**Kick-off: automatic dog ball launcher**

A consumer pet brand wants an automatic ball launcher for small dogs, made for it under contract, at 50,000 a year. Owners want the dog to play fetch alone: it brings the ball back, drops it in, and the machine throws it again. It sells at a middle price. Cost counts in every piece, but it stands in the living room and must look the part.

What it must do:

- Throw the brand's 50 mm felt-covered rubber ball, about 25 g, to 3, 6 or 9 m, as the owner selects.
- Accept the three balls that come with it, one by one or together.
- Run on 9 V, from household 1.5 V cells or from the brand's adapter: 3 A, with a 5.5 x 2.5 mm barrel plug.
- Fit within 300 x 300 mm on the floor and 240 mm in height, so that a small dog reaches the top.
- Weigh no more than 2 kg with cells, so that it is easy to carry to the garden.
- Neither tip nor break when a dog puts 100 N straight down anywhere on its upper edge. Controls take a 50 N push.
- Stand wet, gritty balls. What drips off them must not reach the electrics. It isn't left out in rain.
- Never draw in a finger that reaches in where the ball comes out.
- Keep the cells behind a closure that needs a tool.
- Open with hand tools at the brand's repair desk, and run there while open.

The maker is a contract manufacturer of toys and small appliances. It has moulding, pressing, painting, printing, electronics and final assembly, its own toolroom, and the usual suppliers of motors, wire goods, turned parts, packaging and fasteners.

# The design

## What a 9 m throw asks

Without drag, 9 m at 38° takes √(9.81 × 9 / sin 76°) = 9.5 m/s. Felt adds drag, so I allow about 10.7 m/s, an estimate. The ball then carries ½ × 0.025 × 10.7² = 1.4 J. The short throws need about 5.5 and 8.3 m/s.

The other load cases are 100 N on the rim, 50 N on a control, and whatever force grips the ball.

## How to throw, and how to feed

| Choice | Option | Result |
|---|---|---|
| Throwing | Spring plunger | 1.4 J over 60 mm is 24 N on average and 48 N at full draw. It needs a cocking drive and a variable stroke for three distances |
| | One wheel against a fixed wall | The ball rolls at half the rim speed, so a 60 mm wheel needs 6,800 rpm with no slip or slowing, and two wheels only half that. On tired cells the motor reaches 7,500 rpm unloaded |
| | **Two opposed wheels** | Distance is only a motor speed |
| Wheel position | Above and below the barrel | The lower wheel would reach down to 25 mm above the ground, into the cells' room |
| | **Left and right** | Fits the drum's width |
| Feeding | Push rod | Needs a long stroke and a return |
| | **Three-armed rotor** | Turns one way, 120° a ball |
| Cells | Six D | About 0.84 kg of cells on a 1.3 kg machine: over 2 kg |
| | Six AA | Lightest, but they sag most at 3 A |
| | **Six C** | 0.40 kg |

## A J-shaped path inside 240 mm

The ball drops from a bowl down an upright inlet, rounds a bend of 37 mm radius and climbs a barrel at 38°. The barrel could rise at 45°, but 38° costs only 3 % of the range (sin 76° = 0.97). At 45° from the same mouth, the bend would lie 16 mm lower and go through the base's floor.

The bore is 56 mm, which leaves a 50 mm ball 3 mm all round. The bowl's ramp leads balls in single file to a throat two balls deep.

## Wheels that grip and store energy

The wheels are 60 mm across on axes 104 mm apart, so the gap is 44 mm and the ball is squeezed by 6 mm. I estimate 50 N of squeeze. The tyres first touch the ball at 19° from the line between the axes. To draw it in unaided they need a friction of tan 19° = 0.34, which TPE on felt should give.

Each wheel acts like about 26 g at the tread. Two wheels share their momentum with a 25 g ball, so it leaves at 52/77, about two thirds of the rim speed:

- 2,800 rpm: rim 8.8 m/s, ball about 5.9 m/s.
- 4,000 rpm: rim 12.6 m/s, ball about 8.5 m/s.
- 6,500 rpm: rim 20.4 m/s, which leaves room for slip.

If the wheel hung on the motor's 2.3 mm shaft alone, 50 N at 13.3 mm would bend it at about 560 MPa. A 685 ball bearing in the cover therefore carries the far end. It takes about 20 N and the motor about 30 N, and only about 1.4 mm of shaft is free between motor and hub.

## Drives against their loads

| Axis | Needs | Has |
|---|---|---|
| Each launch wheel | 6,500 rpm | 385-size can motor wound for 15,000 rpm on 12 V: 7,500 rpm unloaded on 6 V |
| | Run-up between balls | 0.0076 × 1.1 A = 0.0084 N m, so at least 1.9 s to full speed |
| Feeder | Three balls, all at 45 mm: 0.033 N m | Gear motor 1:220, 0.06 N m steady, 35 rpm |

I count the cells as tired at 1 V each under load, 6 V in all, and the launch motors are wound for that. On 9 V they could reach 11,250 rpm, so the controller holds them to the set speed. It keeps the feeder still if one draws current outside its pulses.

The rotor must push until the tyres have hold. Its 45 mm arms can follow the ball until its centre is 57 mm past the feeder's axis, and the tyres touch it at 42 mm. A stalled arm presses with 0.25 / 0.045 = 5.6 N, and the controller stops a blocked motor within a second.

One infrared beam at the inlet finds a ball. A second, across the rotor's pocket, tells when an arm has just passed, and there the rotor parks.

## Supply

The launch motors are held to 1.1 A each, the feeder draws 0.7 A from the rail and the electronics 0.04 A. Together that is 2.94 A, inside the adapter's 3 A only if the limits are at most 2 % high. The jack parts the cells when the adapter is plugged in. A rocker switch on the back cuts every drive.

## Keeping water, fingers and paws in their place

- **Water:** the funnel rises 6 mm behind the shell's collar, so what enters the seam runs back into the bowl. The bend has a drain above slots in the base. The main board lies beside the channel.
- **Fingers:** where the tread runs out of the bore, the window's edge stands 2.2 to 3.7 mm from it. A skirt on the cover closes the window to 1.5 mm above the tyre.
- **Paws:** the rear feet stand 102 mm behind the middle, under the rim's back. Towards the rear corners the rim overhangs the line between feet by about 5 mm. There 100 N tips with 0.5 N m, and the empty machine's weight holds with about 1.1 N m.

## Pieces and processes

At 50,000 a year moulds pay for every plastic piece, so draft, even walls and few slides shape them.

| Pieces | Material | Process and what it asks |
|---|---|---|
| Shell, base, funnel | ABS, 2 to 2.4 mm | Moulded; slides for the shell's muzzle seat and control opening |
| Muzzle | Lime ABS | Moulded along its bore |
| Channel halves | ABS | Moulded; split on the middle plane to free the J |
| Motor brackets, covers, panel, door, button | ABS | Moulded |
| Wheel hubs | PA6-GF30 | Moulded, for a stiff flywheel rim |
| Tyres | TPE | Moulded over the hub |
| Feeder rotor | Acetal | Moulded; runs on a steel pin |
| Bearing sleeves, feet | Silicone, natural rubber | Pressed in moulds |
| Motor pads, landing pad | Natural rubber, foam | Die cut |
| Contacts | Brass C260, nickel-plated | Stamped |
| Cell springs | Spring steel, nickel-plated | Coiled |
| Boards | FR4 | Etched and assembled |

Motors, bearings, beam heads, switch, jack, connectors and screws are bought.

## Leads, assembly and repair

All motors stand still, so no cable crosses a moving joint. Leads run through forks on the base and channel to keyed plugs. The control panel stands on the base, so no lead goes to the shell.

1. Build each wheel unit: motor, bracket, wheel, cover.
2. Close the channel halves round the rotor, and add the wheel units.
3. Fit contacts, feet and main board to the base, then the channel and the control panel. Plug in and run it open.
4. Screw the funnel into the shell, lower the shell and fix it with six screws.
5. Snap in the muzzle, load the cells and close the door.

For repair, a 2 mm key frees the muzzle's latches and the six screws free the shell.

## Check against the brief

| Target | Verdict |
|---|---|
| 3 and 6 m | To be tested; speeds are trimmed on real balls |
| 9 m | To be tested, on the adapter and on tired cells. A winding for 9,500 rpm on 12 V would need 8.2 V for 6,500 rpm before any load, more than tired cells hold. This one needs 6,500 / 15,000 × 12 = 5.2 V, which at 6 V leaves 0.8 V for losses in the motor and on the way to it. Below 6 V the throw may fall short |
| Three balls | To be tested. Dropped in together, they can arch in the bowl |
| 9 V, 3 A | Runs on 9 V, but 3 A isn't shown yet: the set limits add up to 2.94 A, and launch limits 3 % high would pass 3 A. Their tolerance is to be worked out and tested, and the limits lowered to suit |
| 300 x 300 x 240 mm | Met: about 261 x 270 x 215 mm |
| 2 kg | Met by estimate: 1.7 kg with cells |
| 100 N on the rim | Doesn't tip; the shell's strength is to be tested |
| 50 N on a control | To be tested. The button's skirt spares the switch and lands on the board at about 1 MPa, but two 2.2 mm screws then hold the board with 25 N each |
| Wet balls | To be tested |
| Fingers | Gaps of 3.7 mm at most at the tread's exit; to be confirmed with a test finger |
| Cells behind a tool | Met: one M3 screw |
| Opens and runs open | Met |
| Cost | Not costed |

Two weak spots stay open. There is no cleaning hatch, so dirt in the channel means taking off the shell. The brand has yet to say whether owners can live with that; if not, the channel needs a hatch. The soft bearing sleeve may leave the motor's bush more than its 30 N. The sleeve's give must be worked out, and if the bush then carries more than the motor's maker allows, the sleeve must be harder. A third I can't accept: nothing watches the space before the muzzle, so a dog standing there can be hit with 1.4 J. That need is missed. Before release it needs a presence sensor that holds the feeder while a dog or child is there. Still to be worked out are a kind that also sees a dog lying still, a place that looks out past the muzzle and stays dry, and a lead that leaves the shell free to lift off. Then the sensor's reach has to be tested. The model below doesn't have the sensor.

design.py (build123d, millimetres) builds the pieces and their assembly, and ends with product, the parts list, where each made piece names the folder of its shop programs. Its other words: bodies: what moves as one, the first standing still; joins: how the copies of a body hold; joints: a tree, each at 0 in the pose drawn; loose: taken away before the rest moves; stops: copies that meet at the end of a range; followers: pushed along until they touch; cables: drawn only; order: each copy with the way it comes from, and how far; show: about six seconds of the product at work; beside: lies by the product; bends: pressed aside as the other moves; yearly: how many are made in a year; spec: the ratings, loads, sizes and flows of such a product; turn: leaves its place by turning; drives: what moves each axis; tools: tool points with their payload. Part 1 of 3:

FILE: design.py
"""Automatic dog ball launcher: a feeder rotor passes each ball from the funnel to two opposed wheels, which throw it."""
import math
from functools import cache

from build123d import *


# ---- Skin: an oval drum that leans and curls inward as it rises, and two paws
FOOT_H, SEAM, SEAM_GAP, RISE = 5, 17, 0.3, 200
SIDE, FRONT, BACK = (111, 4, 27, 5), (140, 5, 50, 2.6), (130, 9, 44, 5)  # reach at the seam; lean and curl over RISE; the curl's power
FULLNESS, EGG = 2.1, 0.04  # the plan is a little fuller than an ellipse, and wider in front
PAW_AT, PAW_RADII, PAW_TURN, PAW_BLEND = (69, -48, 8), (56, 78, 68), -29, 15
RIM_Z, RIM_TILT, RIM_LAND, RIM_R = 201, 10, 6, 4
COLLAR_DEPTH, COLLAR_SLOPE = 20, 0.6  # the shell turns into the bowl: so deep, so far inward for each mm
TRAY_ROLL = 9
SHELL_WALL, FLOOR_WALL, WALL = 2.4, 2.2, 2
RING_POINTS = 120

# ---- Funnel: a ramp leads the balls in single file from the front to a throat that is two balls deep
LIP_OVER = (15, 24, 14)  # the throat's lip above the seat: in front, at the sides, behind
KNEE_DEEP, RAMP_TURN, KNEE_WEIGHT = (30, 3.5), 110, 4  # the wall keeps the collar's slope so deep, in the ramp and beyond so many degrees from it
LAP, LAP_PLAY, BRIM = 6, 0.25, 4  # the funnel rises so far behind the collar, and what creeps into the seam runs back into the bowl
POSTS, EAR_WEB = [(side * x, y) for x, y in ((64, -58), (69, 62)) for side in (-1, 1)], 2  # it is screwed to bosses under the rim

# ---- Muzzle and barrel; places along the barrel count from the mouth
MOUTH, ELEVATION = Vector(0, -120, 145.5), 38
BORE, SLEEVE, LIP_R = 56, 28, 2
FLANGE_AT, FLANGE_D, FLANGE_TILT, FLANGE_PROUD = (0, -122, 142), 100, 11, 0.7
REBATE, REBATE_W = 1.3, 4  # the flange's seat in the shell
LATCH_X, LATCH_T, LATCH_W, LATCH_AT, LATCH_EYE, BARB = 32.3, 1.8, 15, 28.8, (6.6, 5), 0.95
LATCH_PLAY, RELEASE_D = 0.4, 2.4  # a 2 mm key pushes each latch off from inside the bore
WINDOW = (29, 22)  # half length and half height of the oval that tops the wheel windows
WINDOW_FRONT = 23.5  # where the tread runs out of the bore, the window's edge leaves 2.2 to 3.7: no finger enters
WHEEL_AT, WHEEL_GAP, WHEEL_D = 78, 44, 60  # the tyres squeeze a ball by 6
WHEEL_X = (WHEEL_GAP + WHEEL_D) / 2

# ---- Channel
BEND_AT, BEND_R = 138, 37  # the J bends round the feeder's axis
THROAT, SOCKET = 52, 5  # the funnel's seat above the feeder's axis, and its depth
POCKET_R, POCKET_X = 46, 7.5  # room for the rotor
EAR_OUT, EAR_T = 36, 3.5  # screw ears of the two halves
LUG_X, LUG_Y, LUG_T, DOWEL_Z = 37.5, 40, 2.6, 7  # where a wheel unit is screwed on
LEG_X, LEG_YS, LEG_Z, LEG_D = 16, (-22, 26), 14, 7  # the channel's legs
PAD, DRAIN = (15, 21, 3), (9, 4)  # landing pad of closed-cell foam, and the drain in front of it
BEAM_Z, SENSOR_X, SENSOR_SCREW = 28, 38, 10  # light beam across the inlet
CLIP_X, CLIP_GAP = 32, 8.2  # leads on the channel's side

# ---- Feeder
ARM_R, TIP_R, ROTOR_W, SPINDLE = 45, 1.2, 12, 9
SCOOP_AT, SCOOP_R = 37.5, 25.5  # a scoop takes one ball
BACK_OFF, SHOULDER_R = 45, 3  # an arm's narrow tip enters under the ball that follows, and its back lifts that ball
SCOOP_TURN = -math.degrees(math.acos(((ARM_R - TIP_R) ** 2 + SCOOP_AT ** 2 - (SCOOP_R + TIP_R) ** 2) / (2 * (ARM_R - TIP_R) * SCOOP_AT)))
ARM_TURN, GEAR_TURN = 105.5, 124  # the first arm and the gear motor, from +y toward +z
INDEX_R, INDEX_X = 30, 16  # a light beam across the pocket, under the gear motor: the rotor parks as an arm, 18 wide there, clears it
GEAR_X, PIN_D, PIN_L, PIN_SEAT = 34, 4, 24, 12

# ---- Wheel unit, about the wheel's middle
TYRE_W, TYRE_HOLLOW, TEETH, TOOTH_ROOT, HUB_D, HUB_KEYS = 20, 1.2, 24, 29, 50, 12
HUB_RIM, HUB_WEB, SPOKE_W = 3.2, 2.6, 12  # the rim is the flywheel
CUP_R, CUP_TOP, CUP_FLOOR, CUP_FLOOR_T = 33, 23, -12, 2.5
COVER_SCREW_R, COVER_SCREW_TURNS, HOOD_X = 38, (-55, 0, 55), 20.5
SKIRT_X, SKIRT_GAP = 29.2, 1.5  # the cover shuts the window off above the tyre
SLEEVE_D, SLEEVE_LUG, SLEEVE_LIP, SLEEVE_SQUEEZE = 15, (3, 1.5), 1, 0.15  # bearing sleeve, squeezed so much inside and outside
MOTOR_LAND, MOTOR_LAND_H = (21, 13), 0.8  # the motor seats on this, and squeezes its pad by a fifth
MOTOR_PAD_D, MOTOR_PAD_T, MOTOR_PAD_SLOT = 29, 1, [size + 0.6 for size in MOTOR_LAND]
BEARING = (5, 11, 5)  # 685: bore, outside, width
LEAD_IN = 0.5
MOTOR_Z = CUP_FLOOR - CUP_FLOOR_T - MOTOR_LAND_H
BEARING_Z = CUP_TOP - SLEEVE_LIP - BEARING[2]
SLEEVE_H = BEARING[2] + 2 * SLEEVE_LIP

# ---- Base
LIP_H, LIP_T, LIP_PLAY = 3, 1.3, 0.2
FOOT_D, FOOT_STEM = 11, 6
FEET = [(side * x, y) for x, y in ((78, -105), (90, 22), (40, 102)) for side in (-1, 1)]  # the rear pair stands under the rim's back
PAW_POSTS, PAW_POST_Z = [(side * x, y) for x, y in ((109, -52), (98, -94)) for side in (-1, 1)], 40  # the control panel holds the shell's back
WELL_D, WELL_DRAFT = 7.5, 2
DRAIN_YS = (-4, 41, 68)  # under the channel's seam
CELL_D, CELL_L, CELL_PIP, CELL_ROW = 26.2, 50, (7, 1.5), 14  # IEC 60086-2 R14, size C: the largest can, with the shortest pip
BAY_Y, BAY_L, BAY_W, BAY_TOP = -66, 162, 54.6, 33.8
FINGER, FINGER_X, FINGER_TOP = (20, 15.5), 22, 26  # a scallop beside each row, 16 clear of the cells
DOOR_LEDGE, DOOR_HINGE, DOOR_TAB_X, DOOR_TAB_W, DOOR_SCREW_Y = 3, FINGER[1] + 2, 55, 12, -102
DOOR_EAR, DOOR_TAB_PLAY, INSERT_D, INSERT_L = 72, 0.25, 4, 6
NAIL, NAIL_UNDER = (12, 6), 1.5  # a notch lets a nail so far under the door's edge
CONTACT_T, CONTACT_W, CONTACT_H, TAG, TAG_EYE = 0.5, 15, 26.4, (4, 8), (1.6, 2.2)
DIMPLE, RAIL = (5, 1.2), 3  # a contact's dimple meets the pip with the can 1 mm clear of the rails, or centres a spring
TAG_KNEE, TAG_R, TAG_BEND = 1.2, 0.5, 60  # a tag is bent over the roof of the bay
SPRING_D, SPRING_WIRE, SPRING_FREE = 10, 1, 16.5  # 23 N on the longest cells, 9 N on the shortest
FLOOR = FOOT_H + FLOOR_WALL
CELL_Z = FLOOR + 0.1 + CELL_D / 2
SPRING_L = BAY_L - 2 * CONTACT_T - DIMPLE[1] - 3 * CELL_L
FORK_H, FORK_GAP = 11, 3.4
FORKS = {  # for the leads: where each stands, and how it is turned
    "left motor": ((-58, -52, BAY_TOP + WALL), 0), "right motor": ((-46, -52, BAY_TOP + WALL), 0), "crossing": ((20, -72, BAY_TOP + WALL), 90),
    "battery": ((-93, 0, FLOOR), 0), "behind": ((18, 58, FLOOR), 90), "beside": ((-36, 30, FLOOR), 0)}

# ---- Controls on the back, and the boards
FACET_AT, FACET_LEAN = (0, 120.3, 102), 7
PANEL_Y, OPENING, PANEL_SCREW = 111, (76, 34), 45.5  # the panel stands upright on the base, sunk behind the shell's opening
PANEL_W, PANEL_DEEP, PANEL_FOOT, PANEL_TOP, PANEL_LEG = 43, 14, 22, 154, (15, -7.5)
JACK_Y, ROCKER_Y, BUTTON_Y, LAMP_Y, LAMP_XS = -25, -7, 12, 27, (-6, 0, 6)
BUTTON_D, BUTTON_PLAY, BUTTON_TRAVEL, BUTTON_PAD = 13, 0.3, 1, (6, 3)  # the pad takes what travel the switch leaves
GRIP_X, GRIP_YS, GRIP_Z, GRIP_GAP = (PANEL_W - WALL) / 2, (JACK_Y, ROCKER_Y - 6), -17, 1.4  # tapered slots that grip the leads of jack and rocker
BOARD_T = 1.6
KEY_BOARD, KEY_BOARD_Y, KEY_BOARD_Z, KEY_SCREWS, KEY_SOCKET_Y = (31, 31), 18, -8.5, [(-11.5, BUTTON_Y), (11.5, BUTTON_Y)], 21
MAIN_BOARD, MAIN_AT = (46, 84), Vector(-64, 22, 16)  # beside the channel, where nothing drips
MAIN_SCREWS = [(x, y) for x in (-18.5, 18.5) for y in (-35, 35)]
XH_PITCH, XH_H, XH_PLUG_H = 2.5, 7, 9.8  # JST XH, 3 A
VH_PITCH, VH_H, VH_PLUG_H, VH_POST = 3.96, 3.2, 16.5, 1.14  # JST VH, 10 A
SOCKETS = {  # on the main board: x, y, poles, pitch. Only the launch motors' plugs are alike, and they may change places
    "battery": (-15, 24, 2, VH_PITCH), "supply": (0, 36.5, 5, VH_PITCH), "left motor": (17.5, -10, 2, XH_PITCH), "right motor": (17.5, 2, 2, XH_PITCH),
    "emitters": (-14.5, -25, 4, XH_PITCH), "panel": (-14, 13.5, 5, XH_PITCH), "feeder": (0, -37, 6, XH_PITCH)}

# ---- Thread-forming screws of 2.9 and 2.2: pilot, clearance, boss
PILOT, CLEAR, BOSS = 2.3, 3.2, 6.2
SMALL_PILOT, SMALL_CLEAR, SMALL_BOSS = 1.75, 2.4, 4.6

# ---- Launch motor
MOTOR_D, MOTOR_BODY, MOTOR_CAP, MOTOR_TABS, MOTOR_TAB_X = 27.7, 37.8, 5.5, 5, 9.1  # can motor 385
MOTOR_SHAFT, MOTOR_FLAT, MOTOR_SHAFT_L, MOTOR_BOSS, MOTOR_BOSS_H, MOTOR_SCREWS = 2.3, 2, 12, 10, 2, [(-8, 0), (8, 0)]

# ---- Balls
BALL_D, FELT, BALL_WALL, BALL_SEAM, BALL_LOBE = 50, 1.2, 3.2, 3.6, 5  # felt and wall
BALLS = [((29.9, -161.9, 25), (88, 13, -133)), ((79.8, -145.2, 25), (-15, 46, 56)), ((54.1, -151.4, 67.5), (-30, 46, 6))]  # middle, and how it lies
BALL_AT = BEND_AT - 31  # a ball in play, on the feeder's arm

# ---- TT gear motor
TT_L = 70  # overall length with the front lug
TT_W = 22.5  # gearbox width
TT_T = 18.8  # gearbox thickness
TT_SHAFT = 5.4  # shaft diameter
TT_FLAT = 3.7  # shaft thickness across its two flats
TT_OUT = 9  # shaft length above the gearbox, for the wheel
TT_BACK = 0  # shaft length below z = 0, 0 where there is a shaft on one side only
TT_HX = 20.5  # mounting holes behind the shaft's axis
TT_HY = 17.5  # spacing of the two mounting holes
TT_HOLE = 3  # mounting hole
TT_LUG = 14.3  # the front lug's hole before the shaft's axis
TT_HOLES, TT_TAB = [(-TT_HX, side * TT_HY / 2) for side in (-1, 1)], TT_LUG + 7.7 - TT_L

# ---- Rocker switch
RK_L = 21  # rim length, in front of the panel
RK_W = 15  # rim width
RK_RIM = 2  # rim thickness
RK_CUT_L = 19.2  # cut-out length
RK_CUT_W = 13  # cut-out width
RK_PANEL_MIN = 0.8  # thinnest panel
RK_PANEL_MAX = 2.5  # thickest panel
RK_DEPTH = 12.5  # body depth behind the panel's front, without the tabs
RK_TILT = 10  # tilt of the rocker to either side
RK_TAB_W = 4.8  # width of the push-on tabs
RK_TAB_L = 7.5  # length of the tabs
RK_TABS = [[0, 0], [7, 0]]  # tabs' places, x and y

# ---- Socket for a 5.5 x 2.5 barrel plug
DC_PIN = 2.45  # centre pin
DC_MOUTH = 6.3  # opening for the plug
DC_FLANGE = 13.8  # flange diameter
DC_FLANGE_H = 2  # flange height
DC_NECK = 12  # major diameter of the neck's thread
DC_FLATS = 11  # across the neck's two flats
DC_LEN = 14  # neck length behind the panel's front
DC_DEEP = 10  # depth that the plug enters
DC_PANEL = 2  # panel thickness as drawn
DC_NUT = 14  # nut, across flats
DC_NUT_H = 4.3  # nut height
DC_TAGS = [[0, 0], [0, -4], [0, 4]]  # solder tags, as [x, y]: centre pin, sleeve, switch
DC_TAG = [2.2, 0.4, 4.5]  # tag: width, thickness, length

# ---- Tactile switch
TS_W = 6  # body, both ways
TS_H = 5  # height of the button's top over the board
TS_HB = 3.5  # height of the body over the board
TS_BUTTON = 3.5  # button diameter
TS_RIM = 5  # height of the button's round part; below H if a square head for a cap stands on it
TS_SQ = 0.0  # side of the square head, 0 if none
TS_PX = 6.5  # terminals apart along x, middle of hole or pad
TS_PY = 4.5  # terminals apart along y
TS_LEG = 0.7  # terminal width
TS_PIN = 3.5  # terminal length below the board's top, 0 for surface mount
TS_SPAN = 7  # width over the terminals
TS_TRAVEL, TS_LEGS = 0.25, [(x * TS_PX / 2, y * TS_PY / 2) for x in (-1, 1) for y in (-1, 1)]

LOW, HIGH = (Align.CENTER, Align.CENTER, Align.MIN), (Align.CENTER, Align.CENTER, Align.MAX)


def tan(degrees):
    return math.tan(math.radians(degrees))


def polar(r, degrees):
    return r * math.cos(math.radians(degrees)), r * math.sin(math.radians(degrees))


def rising(degrees):
    """The way forward, so many degrees above level."""
    return Vector(0, *polar(1, 180 - degrees))


BARREL = Plane(MOUTH, x_dir=(1, 0, 0), z_dir=rising(ELEVATION))  # z is the line of throw
RIM = Plane((0, 0, RIM_Z), x_dir=(1, 0, 0), z_dir=rising(90 + RIM_TILT))
FACET = Plane(FACET_AT, x_dir=(-1, 0, 0), z_dir=rising(180 - FACET_LEAN))
PANEL = Plane((0, PANEL_Y, FACET.origin.Z), x_dir=(-1, 0, 0), z_dir=(0, 1, 0))
FEEDER = BARREL.from_local_coords((0, BEND_R, -BEND_AT))  # the channel's origin
ALONG = Plane(MOUTH - FEEDER, x_dir=-BARREL.z_dir, z_dir=(1, 0, 0))  # on the channel: down the barrel, above it, across
INDEX_SEAT = Plane.YZ * Rot(0, 0, GEAR_TURN) * Pos(INDEX_R, 0) * Rot(0, 0, 90)  # y points to the feeder's axis
GEAR_SEAT = Plane.YZ * Rot(0, 0, GEAR_TURN + 180)


def pillar(d, start, end, draft=1, mode=Mode.ADD):
    """At each current place, a round of diameter d at height start that widens by its draft toward height end."""
    sizes = [d / 2, d / 2 + abs(end - start) * tan(draft)][::1 if end > start else -1]
    with Locations((0, 0, min(start, end))):
        if draft:
            Cone(*sizes, abs(end - start), align=LOW, mode=mode)
        else:
            Cylinder(d / 2, abs(end - start), align=LOW, mode=mode)


def pilot(d, mouth, floor, mode=Mode.SUBTRACT):
    """At each current place, a cored hole for a thread-forming screw: d across, 5 mm in from its mouth."""
    pillar(d + 0.1, mouth, floor, -0.55, mode)


def block(length, width, start, end, draft=0.6, corner=0, mode=Mode.ADD):
    """At each current place, a block of that length and width at height start that narrows by its draft toward height end."""
    less, ends = abs(end - start) * tan(draft), []
    for z, off in ((start, 0), (end, less)):
        outline = Wire.make_rect(length - 2 * off, width - 2 * off, Plane.XY.offset(z))
        ends.append(outline.fillet_2d(corner - off, outline.vertices()) if corner else outline)
    add(Solid.make_loft(ends, ruled=True), mode=mode)


def turned(plane, *profile, mode=Mode.ADD):
    """The profile of radii and heights, revolved about the plane's normal."""
    outline = Face(Wire.make_polygon([plane.from_local_coords((r, 0, z)) for r, z in profile]))
    revolve(outline, Axis(plane.origin, plane.z_dir), mode=mode)


# ======== The skin

def beyond_skin(p):
    """About how far a point lies outside the drum and its paws."""
    x, y, z = abs(p[0]), p[1], max(p[2], SEAM - 2)
    h = min((z - SEAM) / RISE, 1.1)
    side, front, back = (reach - lean * h - curl * max(h, 0) ** power for reach, lean, curl, power in (SIDE, FRONT, BACK))
    deep = (2 * y + front - back) / (front + back)
    drum = side * (((x / side / (1 - EGG * deep)) ** FULLNESS + abs(deep) ** FULLNESS) ** (1 / FULLNESS) - 1)
    (c, s), dx, dy = polar(1, PAW_TURN), x - PAW_AT[0], y - PAW_AT[1]
    unit = [v / r for v, r in zip((dx * c - dy * s, dx * s + dy * c, z - PAW_AT[2]), PAW_RADII)]
    size = math.hypot(*unit)
    paw = (size - 1) * size / math.hypot(*(u / r for u, r in zip(unit, PAW_RADII)))
    return min(drum, paw) - PAW_BLEND / 6 * max(1 - abs(drum - paw) / PAW_BLEND, 0) ** 3


def on_skin(start, way, inset=0, guess=125):
    """Where the line from start along way lies inset under the skin."""
    start, way, far = tuple(start), tuple(way), guess
    for _ in range(12):
        p = [a + far * b for a, b in zip(start, way)]
        off = beyond_skin(p)
        slope = [(beyond_skin([v + 0.01 * (i == k) for i, v in enumerate(p)]) - off) / 0.01 for k in range(3)]
        far -= (off + inset * math.hypot(*slope)) / sum(a * b for a, b in zip(slope, way))
    return Vector(start) + Vector(way) * far


@cache
def ring(z, tilt=0, inset=0):
    """The skin's section through height z, sloping down to the back by tilt; it starts at the back."""
    ways = [polar(1, 90 + 360 * k / RING_POINTS) for k in range(RING_POINTS)]
    return [on_skin((0, 0, z), (x, y, -y * tan(tilt)), inset) for x, y in ways]


def drawn_in(points, by, drop=0, up=Vector(0, 0, 1)):
    """A section moved inward in its own plane, and down from it."""
    around = zip(points[-1:] + points[:-1], points, points[1:] + points[:1])
    return [p + up.cross(after - before).normalized() * by - up * drop for before, p, after in around]


def closed(points):
    return Wire([Edge.make_spline(points, periodic=True, parameters=list(range(len(points) + 1)))])


def lofted(sections):
    return Solid.make_loft([closed(points) for points in sections], ruled=len(sections) == 2)


@cache
def skin(inset, bottom, under_rim):
    """Drum and paws, inset under the skin. The sections are level through the paws, then tip toward the rim."""
    count, level, top = 38, 15, RIM_Z - under_rim
    return lofted([ring(bottom + (top - bottom) * k / count, RIM_TILT * max(k - level, 0) / (count - level), inset) for k in range(count + 1)])


@cache
def brow(inset):
    """The part of the drum that the muzzle lies on."""
    return lofted([ring(z, 0, inset)[::3] for z in range(84, 211, 14)])


def collar_ring(depth, outward=0):
    return drawn_in(ring(RIM_Z, RIM_TILT), RIM_LAND + depth * COLLAR_SLOPE - outward * math.hypot(1, COLLAR_SLOPE), depth, RIM.z_dir)


def bowl(depth, outward=0):
    return lofted([collar_ring(-1, outward), collar_ring(depth, outward)])


def flange_edge(larger, inset=0):
    """The muzzle flange's round outline, inset under the skin."""
    face = Plane(FLANGE_AT, x_dir=(1, 0, 0), z_dir=rising(FLANGE_TILT))
    return [on_skin(face.from_local_coords(polar(FLANGE_D / 2 + larger, a)), face.z_dir, inset, guess=0) for a in range(-90, 270, 10)]


@cache
def flange_prism(larger):
    """That outline drawn out level toward the front, the way the mould's slide leaves."""
    return Solid.extrude(Face(closed([Vector(p.X, -90, p.Z) for p in flange_edge(larger)])), (0, -90, 0))


def ear_z(y):
    """Height of the middle of a funnel ear."""
    return round(RIM_Z - y * tan(RIM_TILT) - COLLAR_DEPTH + LAP - 0.2 - WALL / 2, 1)


# ======== Housing

@cache
def shell_outside():
    with BuildPart() as outside:
        add(skin(0, SEAM - 1, 0))
        add(bowl(COLLAR_DEPTH + 1), mode=Mode.SUBTRACT)
        fillet(outside.faces().filter_by(GeomType.PLANE).sort_by(Axis.Z)[-1].edges(), RIM_R)
        split(bisect_by=FACET, keep=Keep.BOTTOM)  # flat for the controls
    return outside.part


@cache
def shell_room():
    """The hollow, less the screw bosses and with their pilot holes."""
    with BuildPart() as room:
        add(skin(SHELL_WALL, SEAM - 1.5, SHELL_WALL))
        add(bowl(COLLAR_DEPTH, SHELL_WALL), mode=Mode.SUBTRACT)
        split(bisect_by=FACET.offset(-SHELL_WALL), keep=Keep.BOTTOM)
        for x, y in POSTS:
            with Locations((x, y, ear_z(y))):
                pillar(BOSS, EAR_WEB / 2, 2 * COLLAR_DEPTH, 0.6, Mode.SUBTRACT)
                pilot(PILOT, 0, COLLAR_DEPTH - LAP - 2.5, Mode.ADD)
        for x, y in PAW_POSTS:
            with Locations((x, y)):
                pillar(BOSS, PAW_POST_Z, 75, 0.6, Mode.SUBTRACT)
                pilot(PILOT, PAW_POST_Z - 1, on_skin((x, y, 0), (0, 0, 1), SHELL_WALL, 50).Z - 1, Mode.ADD)
    return room.part


PANEL_SEATS = [PANEL * Pos(0, y, FACET.origin.Y - PANEL_Y - y * tan(FACET_LEAN) - 0.3) for y in (-PANEL_SCREW, PANEL_SCREW)]  # the heads of its two screws


def panel_opening():
    """Level, the way the mould's slide leaves."""
    with BuildPart() as opening:
        with BuildSketch(PANEL):
            SlotOverall(*OPENING, rotation=90)
        extrude(amount=20)
        with Locations(*PANEL_SEATS):
            pillar(CLEAR + 0.2, 0, -SHELL_WALL - 1, 0)
            pillar(CLEAR - 0.4, -1.65, 1, 45)  # countersinks
    return opening.part


@cache
def make_shell():
    with BuildPart() as shell:
        add(shell_outside())
        split(bisect_by=Plane.XY.offset(SEAM + SEAM_GAP))
        add(shell_room(), mode=Mode.SUBTRACT)
        add(flange_prism(0.2) - brow(REBATE), mode=Mode.SUBTRACT)
        add(flange_prism(-REBATE_W), mode=Mode.SUBTRACT)
        add(panel_opening(), mode=Mode.SUBTRACT)
    return shell.part


def eased(share):
    return math.sin(math.pi / 2 * min(max(share, 0), 1)) ** 2


@cache
def funnel_body(outward, above, below):
    """The room in the funnel, grown outward: it leaves the collar at the collar's slope, turns at a knee and a lip, and ends upright over the inlet."""
    top, lower = collar_ring(COLLAR_DEPTH + 0.2, 0.3)[::2], collar_ring(COLLAR_DEPTH + 1.2, 0.3)[::2]
    seat, steps, lines = FEEDER + Vector(0, BEND_R, THROAT), 20, []
    front, side, back = LIP_OVER
    for k, (a, b) in enumerate(zip(top, lower)):
        turn = 360 * k / len(top)
        out, from_ramp = Vector(*polar(1, 90 + turn)), abs(turn - 180)
        up = (out * tan(3) + Vector(0, 0, 1)).normalized()
        end, bank = seat + out * (BORE / 2 - 0.2), eased(from_ramp / RAMP_TURN)
        knee = a + (b - a) * (KNEE_DEEP[0] + (KNEE_DEEP[1] - KNEE_DEEP[0]) * bank)
        lip = end + up * (front + (side - front) * bank + (back - side) * eased(from_ramp / 90 - 1))
        neck = end + up * (SOCKET + 1)
        curve = Edge.make_bezier(a, knee, lip, neck, weights=[1, KNEE_WEIGHT, KNEE_WEIGHT, 1])
        lines.append([curve.position_at((i / steps + eased(i / steps)) / 2) for i in range(steps)] + [neck, end - up * below])
    *rings, foot = zip(*lines)
    grown = [collar_ring(COLLAR_DEPTH + 0.2 - above, 0.3 + outward)[::2]]
    for before, here, after in zip(rings, rings[1:], rings[2:]):
        grown.append([p + (here[(k + 1) % len(here)] - here[k - 1]).cross(before[k] - after[k]).normalized() * outward for k, p in enumerate(here)])
    spigot = [drawn_in(list(points), -outward) for points in (rings[-1], foot)]
    return lofted(grown + spigot[:1]) + lofted(spigot)


def lap(outward, top, bottom):
    """The room that takes the collar, grown outward, between two depths under the rim."""
    return lofted([collar_ring(depth, SHELL_WALL + LAP_PLAY + outward)[::2] for depth in (top, bottom)])


@cache
def make_funnel():
    top, ledge = COLLAR_DEPTH - LAP, COLLAR_DEPTH + 0.2
    with BuildPart() as funnel:
        brim = drawn_in(collar_ring(top, SHELL_WALL + LAP_PLAY + WALL), -BRIM, 0, RIM.z_dir)
        extrude(Face(closed(brim[::2])), WALL, dir=(0, 0, -1))
        add(lap(WALL, top + 1, ledge + WALL))
        add(funnel_body(WALL, -0.5, 0))
        for x, y in POSTS:
            with Locations((x, y, ear_z(y))):
                Cylinder(5.2, EAR_WEB + 2)
                pillar(BOSS + 0.5, EAR_WEB / 2, 2.2, 30, Mode.SUBTRACT)  # leads the shell's boss in
                pillar(BOSS + 0.5, -EAR_WEB / 2, -4, 10, Mode.SUBTRACT)  # takes the screw's head
                Cylinder(CLEAR / 2 + 0.1, 10, mode=Mode.SUBTRACT)
        add(lap(0, top - 2, ledge), mode=Mode.SUBTRACT)
        add(funnel_body(0, 1, 1), mode=Mode.SUBTRACT)
    return funnel.part


@cache
def make_muzzle():
    """Built about the line of throw."""
    front, back = (BARREL.to_local_coords(brow(inset)) for inset in (-FLANGE_PROUD, REBATE - 0.05))
    with BuildPart() as behind:
        add(back)
        turned(Plane.XY, (0, -SLEEVE), (BORE / 2 + 1, -SLEEVE), (BORE / 2 + 1.9, 0.9 - SLEEVE), (BORE / 2 + 2.8, 30), (0, 30), mode=Mode.SUBTRACT)
        root = [e for e in behind.edges().filter_by(GeomType.BSPLINE) if abs(math.hypot((e @ 0.5).X, (e @ 0.5).Y) - BORE / 2 - 2.2) < 0.5]
        fillet(root, 1.2)
        with Locations(*[(side * (LATCH_X + LATCH_T / 2), 0) for side in (-1, 1)]):
            block(LATCH_T + 0.3, LATCH_W, 0, -LATCH_AT - 3.2, mode=Mode.SUBTRACT)
    bevel = [[BARREL.to_local_coords(p) for p in flange_edge(*step)] for step in ((-1.8, 2.5), (0, 0), (-1.2, -1.5))]  # its edge is bevelled both ways
    ends = [[Vector(p.X, p.Y, z) for p in edge] for edge, z in ((bevel[0], -40), (bevel[2], 25))]
    with BuildPart() as muzzle:
        add(Solid.make_loft([closed(points) for points in (ends[0], *bevel, ends[1])], ruled=True))
        add(front, mode=Mode.INTERSECT)
        pillar(BORE - 0.2, -SLEEVE - 1, 30, 0.9, Mode.SUBTRACT)
        face = next(f for f in muzzle.faces().filter_by(GeomType.BSPLINE) if f.inner_wires())
        fillet(face.inner_wires()[0].edges(), LIP_R)
        add(behind.part, mode=Mode.SUBTRACT)
        with Locations(*[(side * (LATCH_X + LATCH_T / 2), 0, -LATCH_AT) for side in (-1, 1)]):
            Box(LATCH_T + 1, *LATCH_EYE, align=LOW, mode=Mode.SUBTRACT)  # eye for the channel's barb
    return muzzle.part


def tray_ring(inset, z):
    return [Vector(p.X, p.Y, z) for p in drawn_in(ring(SEAM), inset)]


@cache
def tray(wall, top):
    """The base's rolled edge and floor, with that wall taken off."""
    turns = [polar(1, a) for a in (80, 68, 56, 44, 32, 20, 10)]
    low, high = FOOT_H + min(wall, FLOOR_WALL), SEAM - FOOT_H - min(wall, FLOOR_WALL)
    edge = [tray_ring(wall + TRAY_ROLL * (1 - c), low + high * (1 - s / turns[0][1])) for c, s in turns]
    return lofted(edge + [tray_ring(wall - 0.1 * (top > SEAM), top)])


def door_outline(larger):
    with BuildSketch() as outline:
        with Locations((0, BAY_Y + (DOOR_HINGE - DOOR_LEDGE) / 2)):
            RectangleRounded(BAY_L + 2 * (DOOR_LEDGE + larger), BAY_W + DOOR_LEDGE + DOOR_HINGE + 2 * larger, 4 + larger)
        with Locations((0, DOOR_FRONT - larger)):
            RectangleRounded(DOOR_EAR + 2 * larger, BAY_W, 6 + larger, align=(Align.CENTER, Align.MIN))
    return outline.sketch


@cache
def bay(wall):
    """The room for two rows of three C cells, with that wall added."""
    with BuildPart() as room:
        with Locations((0, BAY_Y)):
            block(BAY_L + 0.6 + 2 * wall, BAY_W + 0.6 + 2 * wall, FLOOR - 1, BAY_TOP + wall)
        fillet(room.edges().group_by(Axis.Z)[-1].filter_by(Axis.X), 5 + wall)
        with Locations(*[(side * FINGER_X, BAY_Y - side * BAY_W / 2) for side in (-1, 1)]):
            block(FINGER[0] + 2 * wall, 2 * (FINGER[1] + wall), FLOOR - 1, FINGER_TOP + wall, corner=8 + wall)
    return room.part


CONTACT_SLOTS = [(-1, -CELL_ROW, CONTACT_W), (-1, CELL_ROW, CONTACT_W), (1, 0, CONTACT_W + 2 * CELL_ROW)]  # end of the bay, place, width
LEGS = [(side * x, y) for x, y in (*[(LEG_X, FEEDER.Y + y) for y in LEG_YS], (PANEL_LEG[0], PANEL_Y + PANEL_LEG[1])) for side in (-1, 1)]  # the channel's, then the panel's
FORK_PLACES = {name: Pos(at) * Rot(0, 0, turn) for name, (at, turn) in FORKS.items()}
WELL_FLOOR = 3.5
DOOR_FRONT, DOOR_BACK = (BAY_Y + side * (BAY_W / 2 + DOOR_HINGE) for side in (-1, 1))
DOOR_CUP = FLOOR + 2.4


def nail_notch(wall):
    with BuildPart() as notch:
        with Locations((0, DOOR_FRONT + NAIL_UNDER - NAIL[1] / 2)):
            block(NAIL[0] + 2 * wall, NAIL[1] + 2 * wall, FOOT_H, FLOOR + NAIL_UNDER + wall, corner=2 + wall)
    return notch.part


@cache
def make_base():
    with BuildPart() as base:
        add(tray(0, SEAM))
        add(lofted([ring(z, 0, SHELL_WALL + LIP_PLAY) for z in (SEAM - 0.5, SEAM + LIP_H)]))  # locating lip
        add(tray(SHELL_WALL + LIP_PLAY + LIP_T, SEAM + LIP_H + 0.5), mode=Mode.SUBTRACT)
        # floor ribs and cable forks
        with Locations((-30, 43), (30, 43)):
            block(1.4, 130, FLOOR - 0.5, FLOOR + 5)
        with Locations(*[(0, y) for y in (10, 51)]):
            block(172, 1.4, FLOOR - 0.5, FLOOR + 4.5)
        with Locations(*[place * Pos(side * (FORK_GAP / 2 + 0.9), 0) for place in FORK_PLACES.values() for side in (-1, 1)]):
            block(1.8, 7, -0.5, FORK_H)
        # battery bay, with the door's ledge
        add(bay(WALL))
        add(nail_notch(WALL))
        extrude(Plane.XY.offset(FLOOR - 0.5) * door_outline(0.25 + WALL), WALL + 0.5)
        with Locations((0, DOOR_SCREW_Y)):
            pillar(14.6, DOOR_CUP + WALL, FLOOR - 0.5)
            pillar(2 * INSERT_D, DOOR_CUP + INSERT_L + 1.5, FLOOR)
        add(bay(0), mode=Mode.SUBTRACT)
        add(nail_notch(0), mode=Mode.SUBTRACT)
        extrude(Plane.XY.offset(FOOT_H) * door_outline(0.25), FLOOR_WALL, mode=Mode.SUBTRACT)
        with Locations((0, DOOR_SCREW_Y)):
            pillar(11, DOOR_CUP, FOOT_H, mode=Mode.SUBTRACT)
            pilot(INSERT_D - 0.08, DOOR_CUP, DOOR_CUP + INSERT_L + 1.5)  # the standard hole for an M3 heat-set insert
        with Locations(*[(side * DOOR_TAB_X, DOOR_BACK - 1, FLOOR) for side in (-1, 1)]):
            Box(DOOR_TAB_W + 0.6, 10.6, 4, align=LOW, mode=Mode.SUBTRACT)  # windows for the door's tabs
        with Locations((0, BAY_Y)):
            block(BAY_L - 10, 1.6, BAY_TOP + 0.5, CELL_Z - 4, 0.55)  # parts the rows
        for end, y, wide in CONTACT_SLOTS:
            with Locations(*[(end * (BAY_L / 2 - 0.7), BAY_Y + y + side * (wide / 2 + 0.1)) for side in (-1, 1)]):
                block(RAIL, 3.4, BAY_TOP + 0.5, CELL_Z - 5, 0.55)  # rails that hold a contact's edges
        for end, y, wide in CONTACT_SLOTS:
            with Locations((end * (BAY_L / 2 - 0.35), BAY_Y + y)):
                block(1.1, wide + 0.5, CELL_Z - 5, BAY_TOP, 0.55, mode=Mode.SUBTRACT)
        with Locations(*[(end * (BAY_L / 2 - 0.7), BAY_Y + y, BAY_TOP) for end, y, _ in CONTACT_SLOTS]):
            Box(1.4, TAG[0] + 0.6, WALL + 1, align=LOW, mode=Mode.SUBTRACT)  # for the contacts' tags
        # screw wells: in the paws, and under the legs of channel and panel
        with Locations(*PAW_POSTS):
            pillar(WELL_D + 2 * WALL, PAW_POST_Z - 1.4, FLOOR - 0.5, WELL_DRAFT)
            pillar(BOSS, PAW_POST_Z, PAW_POST_Z - 1.4, 0)
            pillar(WELL_D, PAW_POST_Z - WELL_FLOOR, FOOT_H, WELL_DRAFT, Mode.SUBTRACT)
            pillar(CLEAR, PAW_POST_Z, PAW_POST_Z - WELL_FLOOR, 0, Mode.SUBTRACT)
            pillar(CLEAR, PAW_POST_Z - WELL_FLOOR + LEAD_IN, PAW_POST_Z - WELL_FLOOR, 45, Mode.SUBTRACT)
        with Locations(*LEGS):
            pillar(WELL_D + 2 * WALL, LEG_Z + 1.2, FLOOR - 0.5)
            pillar(LEG_D + 0.3, LEG_Z, LEG_Z + 1.2, 10, Mode.SUBTRACT)
            pillar(WELL_D, LEG_Z - WALL, FOOT_H, mode=Mode.SUBTRACT)
            pillar(CLEAR, LEG_Z, LEG_Z - WALL, 0, Mode.SUBTRACT)
        with Locations(*[(MAIN_AT.X + x, MAIN_AT.Y + y) for x, y in MAIN_SCREWS]):
            pillar(BOSS - 0.4, MAIN_AT.Z, FLOOR - 0.5)
            pilot(PILOT, MAIN_AT.Z, FLOOR)
        roots = base.edges().filter_by_position(Axis.Z, FLOOR - 0.01, FLOOR + 0.01).filter_by(GeomType.CIRCLE)
        fillet([e for e in roots if e.is_closed and e.radius > PILOT and e.arc_center.Y > DOOR_SCREW_Y + 1], 0.8)
        with BuildSketch(Plane.XY.offset(FOOT_H)):
            with Locations(*FEET):
                Circle(FOOT_STEM / 2)
            with Locations(*[(x, y) for x in (-6, 0, 6) for y in DRAIN_YS]):
                SlotOverall(16, 2.5, rotation=90)  # drains
        extrude(amount=FLOOR_WALL + 0.5, mode=Mode.SUBTRACT)
    return base.part


@cache
def make_battery_door():
    with BuildPart() as door:
        extrude(Plane.XY.offset(FOOT_H + 0.1) * door_outline(0), FLOOR_WALL - 0.1)
        with Locations((0, BAY_Y)):
            block(BAY_L - 12, 1.5, FLOOR, FLOOR + 5)  # rib between the rows
        with Locations((0, DOOR_SCREW_Y)):
            pillar(10.5, DOOR_CUP, FOOT_H + 0.1)
            pillar(6.5, DOOR_CUP - WALL, FOOT_H, mode=Mode.SUBTRACT)
            pillar(CLEAR, DOOR_CUP, FLOOR, 0, Mode.SUBTRACT)
        with BuildSketch(Plane.YZ):
            with Locations((DOOR_BACK, FLOOR)):
                Polygon((-2.3, 0), (0, 0), (0, DOOR_TAB_PLAY), (3.2, DOOR_TAB_PLAY), (3.2, 1.3), (2, 2.1), (-2.3, 2.1), align=None)
        tab = extrude(amount=DOOR_TAB_W / 2, both=True, mode=Mode.PRIVATE)
        with Locations((-DOOR_TAB_X, 0), (DOOR_TAB_X, 0)):
            add(tab)
    return door.part


@cache
def make_foot():
    with BuildPart() as foot:
        stem, top = FOOT_STEM / 2, FLOOR_WALL
        turned(Plane.XY, (0, -FOOT_H), (FOOT_D / 2 - 0.3, -FOOT_H), (FOOT_D / 2, 0), (stem, 0), (stem, top), (stem + 0.7, top), (stem + 0.7, top + 0.6), (stem - 0.8, top + 3), (0, top + 3))
        fillet(foot.edges().sort_by(Axis.Z)[0], 1.2)
        pillar(3, top, -FOOT_H, 2, Mode.SUBTRACT)  # takes the pin that pushes it home
    return foot.part


def contact(width, rows, bent):
    """Stamped, with a dimple for each row; its tag is bent once it stands through the bay's roof."""
    with BuildSketch() as outline:
        Rectangle(width, CONTACT_H, align=(Align.CENTER, Align.MAX))
        Rectangle(*TAG, align=(Align.CENTER, Align.MIN))
        fillet(outline.vertices(), 0.5)
        with Locations((0, TAG[1] - TAG_EYE[1])):
            Circle(TAG_EYE[0] / 2, mode=Mode.SUBTRACT)  # takes a lead, and the die's pilot
    with BuildPart() as plate:
        flat = extrude(outline.sketch, CONTACT_T)
        if bent:
            knee, allowance = Axis((0, TAG_KNEE, CONTACT_T + TAG_R), (1, 0, 0)), math.radians(TAG_BEND) * (TAG_R + CONTACT_T / 2)
            split(bisect_by=Plane.XZ.offset(-TAG_KNEE))
            revolve(plate.faces().sort_by(Axis.Y)[-1], knee, TAG_BEND)
            tip = split(flat, Plane.XZ.offset(-TAG_KNEE - allowance), Keep.BOTTOM, mode=Mode.PRIVATE)
            add(tip.translate((0, -allowance, 0)).rotate(knee, TAG_BEND))
        with Locations(*[(x, CELL_Z - BAY_TOP) for x in rows]):
            pillar(DIMPLE[0], CONTACT_T + DIMPLE[1], CONTACT_T, 45)
            pillar(DIMPLE[0], DIMPLE[1], 0, 45, Mode.SUBTRACT)
    return plate.part


@cache
def make_end_contact(bent=True):
    return contact(CONTACT_W, [0], bent)


@cache
def make_bridge_contact(bent=True):
    return contact(CONTACT_W + 2 * CELL_ROW, [-CELL_ROW, CELL_ROW], bent)


@cache
def make_cell_spring():
    with BuildPart() as spring:
        Cylinder(SPRING_D / 2, SPRING_L, align=LOW)
        Cylinder(SPRING_D / 2 - SPRING_WIRE, SPRING_L, align=LOW, mode=Mode.SUBTRACT)
    return spring.part


def panel_outline(smaller):
    """Square at its foot and round on top."""
    foot, top = (z - PANEL.origin.Z for z in (PANEL_FOOT, PANEL_TOP))
    with BuildSketch() as outline:
        with Locations((0, (foot + top) / 2)):
            Rectangle(PANEL_W - 2 * smaller, top - foot - 2 * smaller)
        fillet(outline.vertices().group_by(Axis.Y)[-1], PANEL_W / 2 - 1.5 - smaller)
        fillet(outline.vertices().group_by(Axis.Y)[0], 2.8 - smaller)
    return outline.sketch


@cache
def make_control_panel():
    """A tray on two legs, with its face at z = 0; a collar and two bosses reach out to the shell."""
    with BuildPart() as panel:
        with BuildSketch():
            SlotOverall(*[size + 1.2 + 2 * WALL for size in OPENING], rotation=90)
        extrude(amount=15, taper=0.6)
        with BuildSketch(Plane.XY.offset(15)):
            SlotOverall(*[size + 1.2 for size in OPENING], rotation=90)
        extrude(amount=-15, taper=0.6, mode=Mode.SUBTRACT)
        with Locations((0, -PANEL_SCREW), (0, PANEL_SCREW)):
            pillar(BOSS - 0.4, 15, 0, 0.6)
        split(bisect_by=Plane(PANEL.location.inverse() * FACET.offset(-SHELL_WALL).location), keep=Keep.BOTTOM)
        extrude(Plane.XY.offset(-PANEL_DEEP) * panel_outline(0), PANEL_DEEP, taper=0.6)
        extrude(Plane.XY.offset(-PANEL_DEEP) * panel_outline(WALL), PANEL_DEEP - WALL, taper=0.6, mode=Mode.SUBTRACT)
        with Locations((0, PANEL_SCREW)):
            pillar(BOSS - 0.4, -7, -WALL)
            pilot(PILOT, 2, -7)
        with Locations((0, -PANEL_SCREW)):
            pilot(PILOT, 13, -WALL)
        with Locations(*[Pos(side * PANEL_LEG[0], -PANEL.origin.Z, PANEL_LEG[1]) * Rot(-90, 0, 0) for side in (-1, 1)]):
            pillar(LEG_D, LEG_Z, PANEL_FOOT + 0.5, 0.6)
            pilot(PILOT, LEG_Z, PANEL_FOOT + WALL + 0.5)
        with Locations(*KEY_SCREWS):
            pillar(SMALL_BOSS - 0.4, KEY_BOARD_Z, -WALL)
            pilot(SMALL_PILOT, KEY_BOARD_Z, 0.6 - WALL)
        with Locations((GRIP_X, sum(GRIP_YS) / 2)):
            block(WALL - 0.2, 26, -PANEL_DEEP, GRIP_Z - 4.5)
        with Locations(*[(GRIP_X, y) for y in GRIP_YS]):
            block(2 * WALL, GRIP_GAP, GRIP_Z - 4.5, GRIP_Z + 2.8, mode=Mode.SUBTRACT)
        with BuildSketch():
            with Locations((0, JACK_Y)):
                Circle(DC_NECK / 2 + 0.1)
                Rectangle(DC_NECK + 1, DC_FLATS + 0.2, mode=Mode.INTERSECT)
            with Locations((0, ROCKER_Y)):
                Rectangle(RK_CUT_L + 0.2, RK_CUT_W)
            with Locations((0, BUTTON_Y)):
                Circle(BUTTON_D / 2 + 0.2)
            with Locations(*[(x, LAMP_Y) for x in LAMP_XS]):
                Circle(1.65)
        extrude(amount=-WALL, mode=Mode.SUBTRACT)
    return panel.part


BUTTON_ROOF = KEY_BOARD_Z + WALL + TS_H + BUTTON_PLAY + BUTTON_PAD[1]


@cache
def make_button():
    """Its flange bears on the panel's back, at z = 0; its skirt stops on the board."""
    skirt = KEY_BOARD_Z + WALL + BUTTON_TRAVEL
    with BuildPart() as button:
        pillar(BUTTON_D - 0.2, 3.5, 0, 1.5)
        fillet(button.edges().sort_by(Axis.Z)[-1], 1)
        Cylinder(BUTTON_D / 2 + 1.5, 1.2, align=HIGH)
        pillar(BUTTON_D - 0.2, skirt, -1.2)
        pillar(BUTTON_D - 3.2, BUTTON_ROOF, skirt, mode=Mode.SUBTRACT)
    return button.part


# ======== Channel, about the feeder's axis; each half is drawn toward +x

BORE_PLANE = Plane(MOUTH - FEEDER, x_dir=(1, 0, 0), z_dir=-BARREL.z_dir)
INLET_PLANE = Plane((0, BEND_R, THROAT))
EARS = [ALONG.from_local_coords((at, side * EAR_OUT)) for at, side in ((43, 1), (WHEEL_AT, 1), (43, -1), (105, -1))] + [
    Vector(0, *polar(BEND_R + EAR_OUT, -42)), Vector(0, BEND_R + EAR_OUT, 41)]
SUMP = Pos(0, 0, -BEND_R - BORE / 2)  # the lowest point of the bore
EAR_TURNS = [-ELEVATION + 90, -ELEVATION + 90, -ELEVATION - 90, -ELEVATION - 90, -42, 0]
EAR_SEATS = [Pos(at) * Plane.YZ.location * Rot(0, 0, turn) for at, turn in zip(EARS, EAR_TURNS)]  # x points away from the tube
BEAM_SEATS = [(Plane.YZ * Pos(BEND_R, BEAM_Z), BORE / 2, SENSOR_X), (INDEX_SEAT, POCKET_X, INDEX_X)]  # each with the wall's inner face and the head's seat


def tube(radius, start, top):
    """Down the barrel from start, round the bend and up the inlet."""
    bend = [Vector(0, *polar(BEND_R, a)) for a in (-90 - ELEVATION, -60, 0)]
    path = Wire([Edge.make_line(BORE_PLANE.offset(start).origin, bend[0]), Edge.make_three_point_arc(*bend), Edge.make_line(bend[2], (0, BEND_R, top))])
    return Solid.sweep(Face(Wire.make_circle(radius, BORE_PLANE.offset(start))), path)


def trunk(wall):
    """The way from the tube to a wheel's cup, with that wall added. Its floor leads what the tyre strips off back into the bore."""
    floor, top = CUP_FLOOR - wall, CUP_TOP - 0.1 if wall else CUP_TOP + 2
    with BuildPart() as way_in:
        with Locations(ALONG * Pos(WHEEL_AT, (floor + top) / 2)):
            block(2 * (CUP_R + wall), top - floor, *((12, LUG_X) if wall else (LUG_X, 12)), corner=0.8 + wall / 2)
    return way_in.part


def wheel_window():
    ovals = [Wire([Edge.make_ellipse(WINDOW[0] + x * tan(1), WINDOW[1] + x * tan(1), ALONG.offset(BORE / 2 + x))]) for x in (-16, 5)]
    with BuildPart() as window:
        add(Solid.make_loft(ovals, ruled=True).moved(Pos(ALONG.x_dir * WHEEL_AT)))
        with Locations(ALONG * Pos(WHEEL_AT, -4)):
            block(2 * CUP_R + 4, TYRE_W + 12, BORE / 2 + 5, 13, 1)
        with Locations(ALONG * Pos(WHEEL_AT - WINDOW_FRONT + CUP_R, 0)):
            block(2 * CUP_R, 2 * CUP_R, BORE / 2 + 5, 13, mode=Mode.INTERSECT)
        add(trunk(0), mode=Mode.INTERSECT)
    return window.part


@cache
def channel_outside():
    r, mouth = BORE / 2 + WALL, SLEEVE - 2.5
    with BuildPart() as outside:
        add(tube(r, SLEEVE + 3, THROAT - 2))
        turned(BORE_PLANE, (0, mouth - 1), (r + 2.1, mouth), (r + 2.1, SLEEVE + 1.5), (r - 1, SLEEVE + 4.6), (0, SLEEVE + 4.6))
        turned(INLET_PLANE, (0, -4.6), (r - 1, -4.6), (r + 2.2, -1.4), (r + 2.2, SOCKET - 0.8), (0, SOCKET + 0.2))
        with Locations(Plane.YZ):
            pillar(2 * (POCKET_R + WALL), POCKET_X + WALL, 0)
        with Locations(SUMP * Plane.YZ.location * Pos(-DRAIN[1] / 2, 0)):
            block(PAD[1] + DRAIN[1] + 1 + 2 * WALL, 2 * (PAD[2] + WALL), 0, PAD[0] / 2 + 0.3 + WALL, corner=2)
        split(bisect_by=Plane.YZ)
    return outside.part


@cache
def channel_inside():
    r, mouth = BORE / 2, SLEEVE - 2.5
    with BuildPart() as inside:
        add(tube(r, SLEEVE - 1, THROAT + 1))
        turned(BORE_PLANE, (0, mouth - 2), (r + 3.2, mouth - 2), (r + 2.35, mouth + 0.8), (r + 2.3, SLEEVE + LATCH_PLAY), (r - 1, SLEEVE + 0.55), (0, SLEEVE + 0.55))
        turned(INLET_PLANE, (0, -0.65), (r - 1, -0.65), (r + 2.2, -0.5), (r + 2.45, SOCKET - 1.8), (r + 3.5, SOCKET + 1), (0, SOCKET + 1))
        with Locations(Plane.YZ):
            pillar(2 * POCKET_R, POCKET_X, -1)
        with Locations(SUMP * Plane.YZ.location * Pos(-DRAIN[1] / 2, 1)):
            block(PAD[1] + DRAIN[1] + 1, 2 * PAD[2] + 2, -1, PAD[0] / 2 + 0.3)
        with Locations(SUMP * Plane.YZ.location * Pos(-(PAD[1] + DRAIN[1] + 1) / 2, -PAD[2])):
            block(DRAIN[1] - 1, 3 * WALL, -1, DRAIN[0] / 2)  # drips through the slots in the base
    return inside.part

@cache
def channel_half():
    """What both halves have."""
    with BuildPart() as half:
        add(channel_outside())
        add(trunk(WALL) - trunk(0))
        with Locations(ALONG):
            with Locations((WHEEL_AT - LUG_Y, 0), (WHEEL_AT + LUG_Y, 0)):
                pillar(BOSS, LUG_X, BORE / 2 - 1)
                with Locations((0, -DOWEL_Z)):
                    pillar(4.2, LUG_X, BORE / 2 - 2)
                    pillar(2.4, LUG_X + 2.2, LUG_X, 3)  # dowel for the bracket
        with BuildSketch(Plane(ALONG.origin, x_dir=ALONG.x_dir, z_dir=-ALONG.y_dir)):
            tip, face = LATCH_X + BARB, LATCH_AT - LATCH_PLAY
            Polygon((LATCH_AT - 3, LATCH_X - 1), (LATCH_AT - 3, LATCH_X - 0.3), (face - 0.5, tip), (face, tip), (face, LATCH_X - 1), align=None)
        extrude(amount=LATCH_EYE[0] / 2 - 0.3, both=True)  # barb for the muzzle's latch
        with Locations(ALONG * Pos(LATCH_AT - 1.2, 0)):
            block(3, LATCH_W - 3, BORE / 2 + 2.6, LATCH_X + 0.11, 0)  # the latch bears on this land
        for seat, wall, top in BEAM_SEATS:
            with Locations(seat):
                pillar(7.6, top, wall - 1)
                with Locations((0, SENSOR_SCREW)):
                    pillar(SMALL_BOSS, top, wall - 1)
        with Locations(Plane.YZ * Pos(BEND_R - CLIP_GAP / 2 - 0.9, 4), Plane.YZ * Pos(BEND_R + CLIP_GAP / 2 + 0.9, 4)):
            block(1.8, 6, BORE / 2 + 0.5, CLIP_X + 2.5)  # fork for the leads
        for seat in EAR_SEATS:
            with BuildSketch(seat):
                with Locations((-2, 0)):
                    SlotOverall(13.4, 9.4)
            extrude(amount=EAR_T, taper=2)
        with Locations(*[(0, y) for y in LEG_YS]):
            block(2 * LEG_X, WALL + 0.2, -50, LEG_Z + 1.8 - FEEDER.Z)  # web between the legs
        split(bisect_by=Plane.YZ)
        with Locations(*[(LEG_X, y) for y in LEG_YS]):
            pillar(LEG_D, LEG_Z - FEEDER.Z, -48, 0.6)
            pilot(PILOT, LEG_Z - FEEDER.Z, LEG_Z - FEEDER.Z + 17)
        add(channel_inside(), mode=Mode.SUBTRACT)
        add(wheel_window(), mode=Mode.SUBTRACT)
        with Locations(ALONG * Pos(LATCH_AT + 2, 0)):
            pillar(RELEASE_D, BORE / 2 - 1, LATCH_X, mode=Mode.SUBTRACT)
        with Locations(ALONG * Pos(WHEEL_AT - LUG_Y, 0), ALONG * Pos(WHEEL_AT + LUG_Y, 0)):
            pilot(PILOT, LUG_X, BORE / 2 + 1.3)
        for seat, wall, top in BEAM_SEATS:
            with Locations(seat):
                pillar(4.2, wall - 1, top, 0.6, Mode.SUBTRACT)
                with Locations((0, SENSOR_SCREW)):
                    pilot(SMALL_PILOT, top, wall + 1.3)
    return half.part


@cache
def make_right_channel():
    with BuildPart() as half:
        add(channel_half())
        with Locations(Plane.YZ):
            pillar(SPINDLE + 4.2, POCKET_X + WALL + 2.5, POCKET_X + 1)
            pillar(SPINDLE + 1, POCKET_X - 1, POCKET_X + 6, 0.6, Mode.SUBTRACT)  # the rotor's spindle passes clear
        with Locations(GEAR_SEAT):
            with Locations(*TT_HOLES):
                pillar(BOSS - 0.6, GEAR_X, POCKET_X + 1, 0.6)
                pilot(PILOT, GEAR_X, POCKET_X + WALL)
        with Locations(*EAR_SEATS):
            pillar(5.5, 1.3, -1, 5, Mode.SUBTRACT)
            pillar(CLEAR, 0, EAR_T, 0, Mode.SUBTRACT)
    return half.part


@cache
def make_left_channel():
    with BuildPart() as half:
        add(channel_half())
        with Locations(Plane.YZ):
            pillar(PIN_D + 4, POCKET_X + PIN_SEAT + WALL, POCKET_X + 1)
            pillar(PIN_D, POCKET_X - 1, POCKET_X + PIN_SEAT, 0, Mode.SUBTRACT)  # the ridges of the grooved pin bite in
        with Locations(*EAR_SEATS):
            pillar(BOSS - 0.4, 8, EAR_T - 0.5)
            pillar(5.2, -1.2, 0, 5)  # spigots locate the other half
            pilot(PILOT, -1.2, 8)
        mirror(about=Plane.YZ, mode=Mode.REPLACE)
    return half.part


@cache
def make_landing_pad():
    with BuildPart() as pad:
        with BuildSketch():
            RectangleRounded(PAD[0], PAD[1], 1.5)
        extrude(amount=PAD[2])
    return pad.part


@cache
def make_feeder_rotor():
    """The first arm points along x; the gear motor drives the end at +z."""
    end, web, pin_end = POCKET_X - 0.5, 1.2, PIN_L - PIN_SEAT - POCKET_X
    tip, scoop, following = Vector(ARM_R - TIP_R, 0), Vector(*polar(SCOOP_AT, SCOOP_TURN)), Vector(*polar(SCOOP_AT, SCOOP_TURN + 120))
    hook, heel, back = tip + (scoop - tip).normalized() * TIP_R, tip + Vector(*polar(TIP_R, BACK_OFF)), Vector(*polar(1, BACK_OFF + 90))
    along = (following - heel).dot(back)
    shoulder = heel + back * (along - math.sqrt(SCOOP_R ** 2 - (following - heel).length ** 2 + along ** 2))
    arm = [Edge.make_three_point_arc(hook, (ARM_R, 0), heel), Edge.make_line(heel, shoulder),
           Edge.make_three_point_arc(shoulder, following * (1 - SCOOP_R / SCOOP_AT), hook.rotate(Axis.Z, 120))]
    with BuildSketch() as star:
        make_face([edge.rotate(Axis.Z, turn) for turn in (0, 120, 240) for edge in arm])
        fillet(star.vertices().sort_by_distance((0, 0, 0))[:3], SHOULDER_R)
    with BuildSketch() as hollow:
        offset(star.sketch, -WALL)
        fillet(hollow.vertices().sort_by_distance((0, 0, 0))[-3:], 1.2)
    with BuildPart() as rotor:
        extrude(star.sketch, ROTOR_W / 2, both=True, taper=1)
        for side in (1, -1):
            extrude(Plane.XY.offset(side * ROTOR_W / 2) * hollow.sketch, ROTOR_W / 2 - web, dir=(0, 0, -side), taper=1, mode=Mode.SUBTRACT)
        fillet([e for e in rotor.edges() if abs(abs((e @ 0).Z) - web) + abs((e @ 0).Z - (e @ 1).Z) < 0.01], 0.6)
        pillar(SPINDLE - 0.6, -end, 0)
        pillar(SPINDLE + 2, end, 0)  # its shoulder stops against the right half
        pillar(SPINDLE, end, GEAR_X - 1, -0.55)
        pillar(PIN_D + 0.35, -end, pin_end + 1.5, -0.55, Mode.SUBTRACT)  # runs on the pin, and its floor keeps the pin in
        pillar(PIN_D - 0.6, pin_end, GEAR_X - TT_OUT - 3.5, -0.55, Mode.SUBTRACT)
        pillar(PIN_D + 0.3, 0.6 - end, -end, 30, Mode.SUBTRACT)
        with BuildSketch(Plane.XY.offset(GEAR_X - 1)):
            Circle(TT_SHAFT / 2 + 0.03)
            Rectangle(TT_FLAT + 0.06, TT_SHAFT + 1, mode=Mode.INTERSECT)  # pressed home on the shaft: two flats drive it, and the pocket keeps it on
        extrude(amount=1 - TT_OUT, taper=0.55, mode=Mode.SUBTRACT)
        chamfer(rotor.faces().sort_by(Axis.Z)[-1].inner_wires()[0].edges(), LEAD_IN)
    return rotor.part


# ======== Wheel unit: z is the wheel's axis, and the channel lies toward -x

CUP_FACE = LUG_X - WHEEL_X
COVER_SCREWS = [polar(COVER_SCREW_R, a) for a in COVER_SCREW_TURNS]


def bracket_lugs():
    with BuildPart() as lugs:
        with Locations((CUP_FACE + LUG_T / 2 - 0.5, 0)):
            block(LUG_T + 1.4, 2 * LUG_Y + 9, CUP_TOP, CUP_FLOOR, 0.55)
    return lugs.part


def cup_outline(wall):
    """Round behind the wheel, and straight toward the channel, so that it drains that way."""
    with BuildSketch(Plane.XY.offset(CUP_TOP)) as outline:
        with Locations((CUP_FACE, 0)):
            SlotCenterToCenter(-2 * CUP_FACE, 2 * (CUP_R + wall) + 0.5)
    return outline.sketch


@cache
def make_motor_bracket():
    under = CUP_FLOOR - CUP_FLOOR_T
    with BuildPart() as bracket:
        extrude(cup_outline(WALL), under - CUP_TOP, taper=0.6)
        fillet(bracket.edges().group_by(Axis.Z)[0], 2)
        with Locations(*COVER_SCREWS):
            pillar(BOSS, CUP_TOP - 8.5, CUP_TOP)
        add(bracket_lugs())
        extrude(cup_outline(0), CUP_FLOOR - CUP_TOP, taper=0.6, mode=Mode.SUBTRACT)
        fillet(bracket.faces().filter_by_position(Axis.Z, CUP_FLOOR - 0.01, CUP_FLOOR + 0.01).sort_by(SortBy.AREA)[-1].edges(), 0.8)
        split(bisect_by=Plane.YZ.offset(CUP_FACE))
        with BuildSketch(Plane.XY.offset(under)):
            SlotOverall(*MOTOR_LAND)
        extrude(amount=-MOTOR_LAND_H)
        pillar(25.4, CUP_FLOOR + 1.5, CUP_FLOOR)  # lip that leads water round the motor's boss
        pillar(22.8, CUP_FLOOR, CUP_FLOOR + 1.5, mode=Mode.SUBTRACT)
        pillar(MOTOR_BOSS + 0.1, MOTOR_Z, CUP_FLOOR, 0.6, Mode.SUBTRACT)
        with Locations(*MOTOR_SCREWS):
            pillar(2.8, MOTOR_Z, CUP_FLOOR, 0.6, Mode.SUBTRACT)
        with Locations(*COVER_SCREWS):
            pilot(PILOT, CUP_TOP, CUP_TOP - 8.5)
        with BuildSketch(Plane.YZ.offset(CUP_FACE)):
            with Locations((-LUG_Y, 0), (LUG_Y, 0)):
                Circle(CLEAR / 2)
                with Locations((0, -DOWEL_Z)):
                    Circle(1.4)
        extrude(amount=LUG_T + 0.5, mode=Mode.SUBTRACT)
    return bracket.part


def sleeve_outline(larger):
    with BuildSketch() as outline:
        Circle(SLEEVE_D / 2 + larger)
        with PolarLocations(SLEEVE_D / 2, 3):
            Rectangle(2 * (SLEEVE_LUG[1] + larger), SLEEVE_LUG[0] + 2 * larger)
    return outline.sketch


@cache
def make_wheel_cover():
    """Its underside lies on z = 0; it reaches in over the channel's window."""
    with BuildPart() as cover:
        pillar(2 * CUP_R - 0.4, -1.5, 0, 10)  # spigot in the bracket
        pillar(2 * CUP_R - 2.8, 0, -1.5, mode=Mode.SUBTRACT)
        split(bisect_by=Plane.YZ.offset(CUP_FACE))
        with BuildSketch():
            with Locations((HOOD_X - WHEEL_X, 0)):
                SlotCenterToCenter(2 * (WHEEL_X - HOOD_X), 2 * (CUP_R + WALL + 0.3))
            split(bisect_by=Plane.YZ.offset(HOOD_X - WHEEL_X))
            with Locations(*COVER_SCREWS):
                Circle(BOSS / 2 + 0.3)
        extrude(amount=WALL)
        with Locations((SKIRT_X - WHEEL_X, 0)):
            block(1.6, 2 * CUP_R - 1.2, 0, TYRE_W / 2 + SKIRT_GAP - CUP_TOP)
        for d in (22, 48):
            with BuildSketch(Plane.XY.offset(WALL)):
                Circle(d / 2)
                Circle(d / 2 - 1.2, mode=Mode.SUBTRACT)
            extrude(amount=2.5)
        with PolarLocations(21, 8):
            block(21.4, 1.2, WALL, WALL + 2.5, 0)
        extrude(sleeve_outline(1.8), -SLEEVE_H, taper=1)
        extrude(Plane.XY.offset(-SLEEVE_H) * sleeve_outline(0), SLEEVE_H, taper=0.6, mode=Mode.SUBTRACT)
        extrude(Plane.XY.offset(-SLEEVE_H) * sleeve_outline(LEAD_IN), 2 * LEAD_IN, taper=30, mode=Mode.SUBTRACT)
        with Locations(*COVER_SCREWS):
            pillar(CLEAR, 0, WALL, 0, Mode.SUBTRACT)
    return cover.part
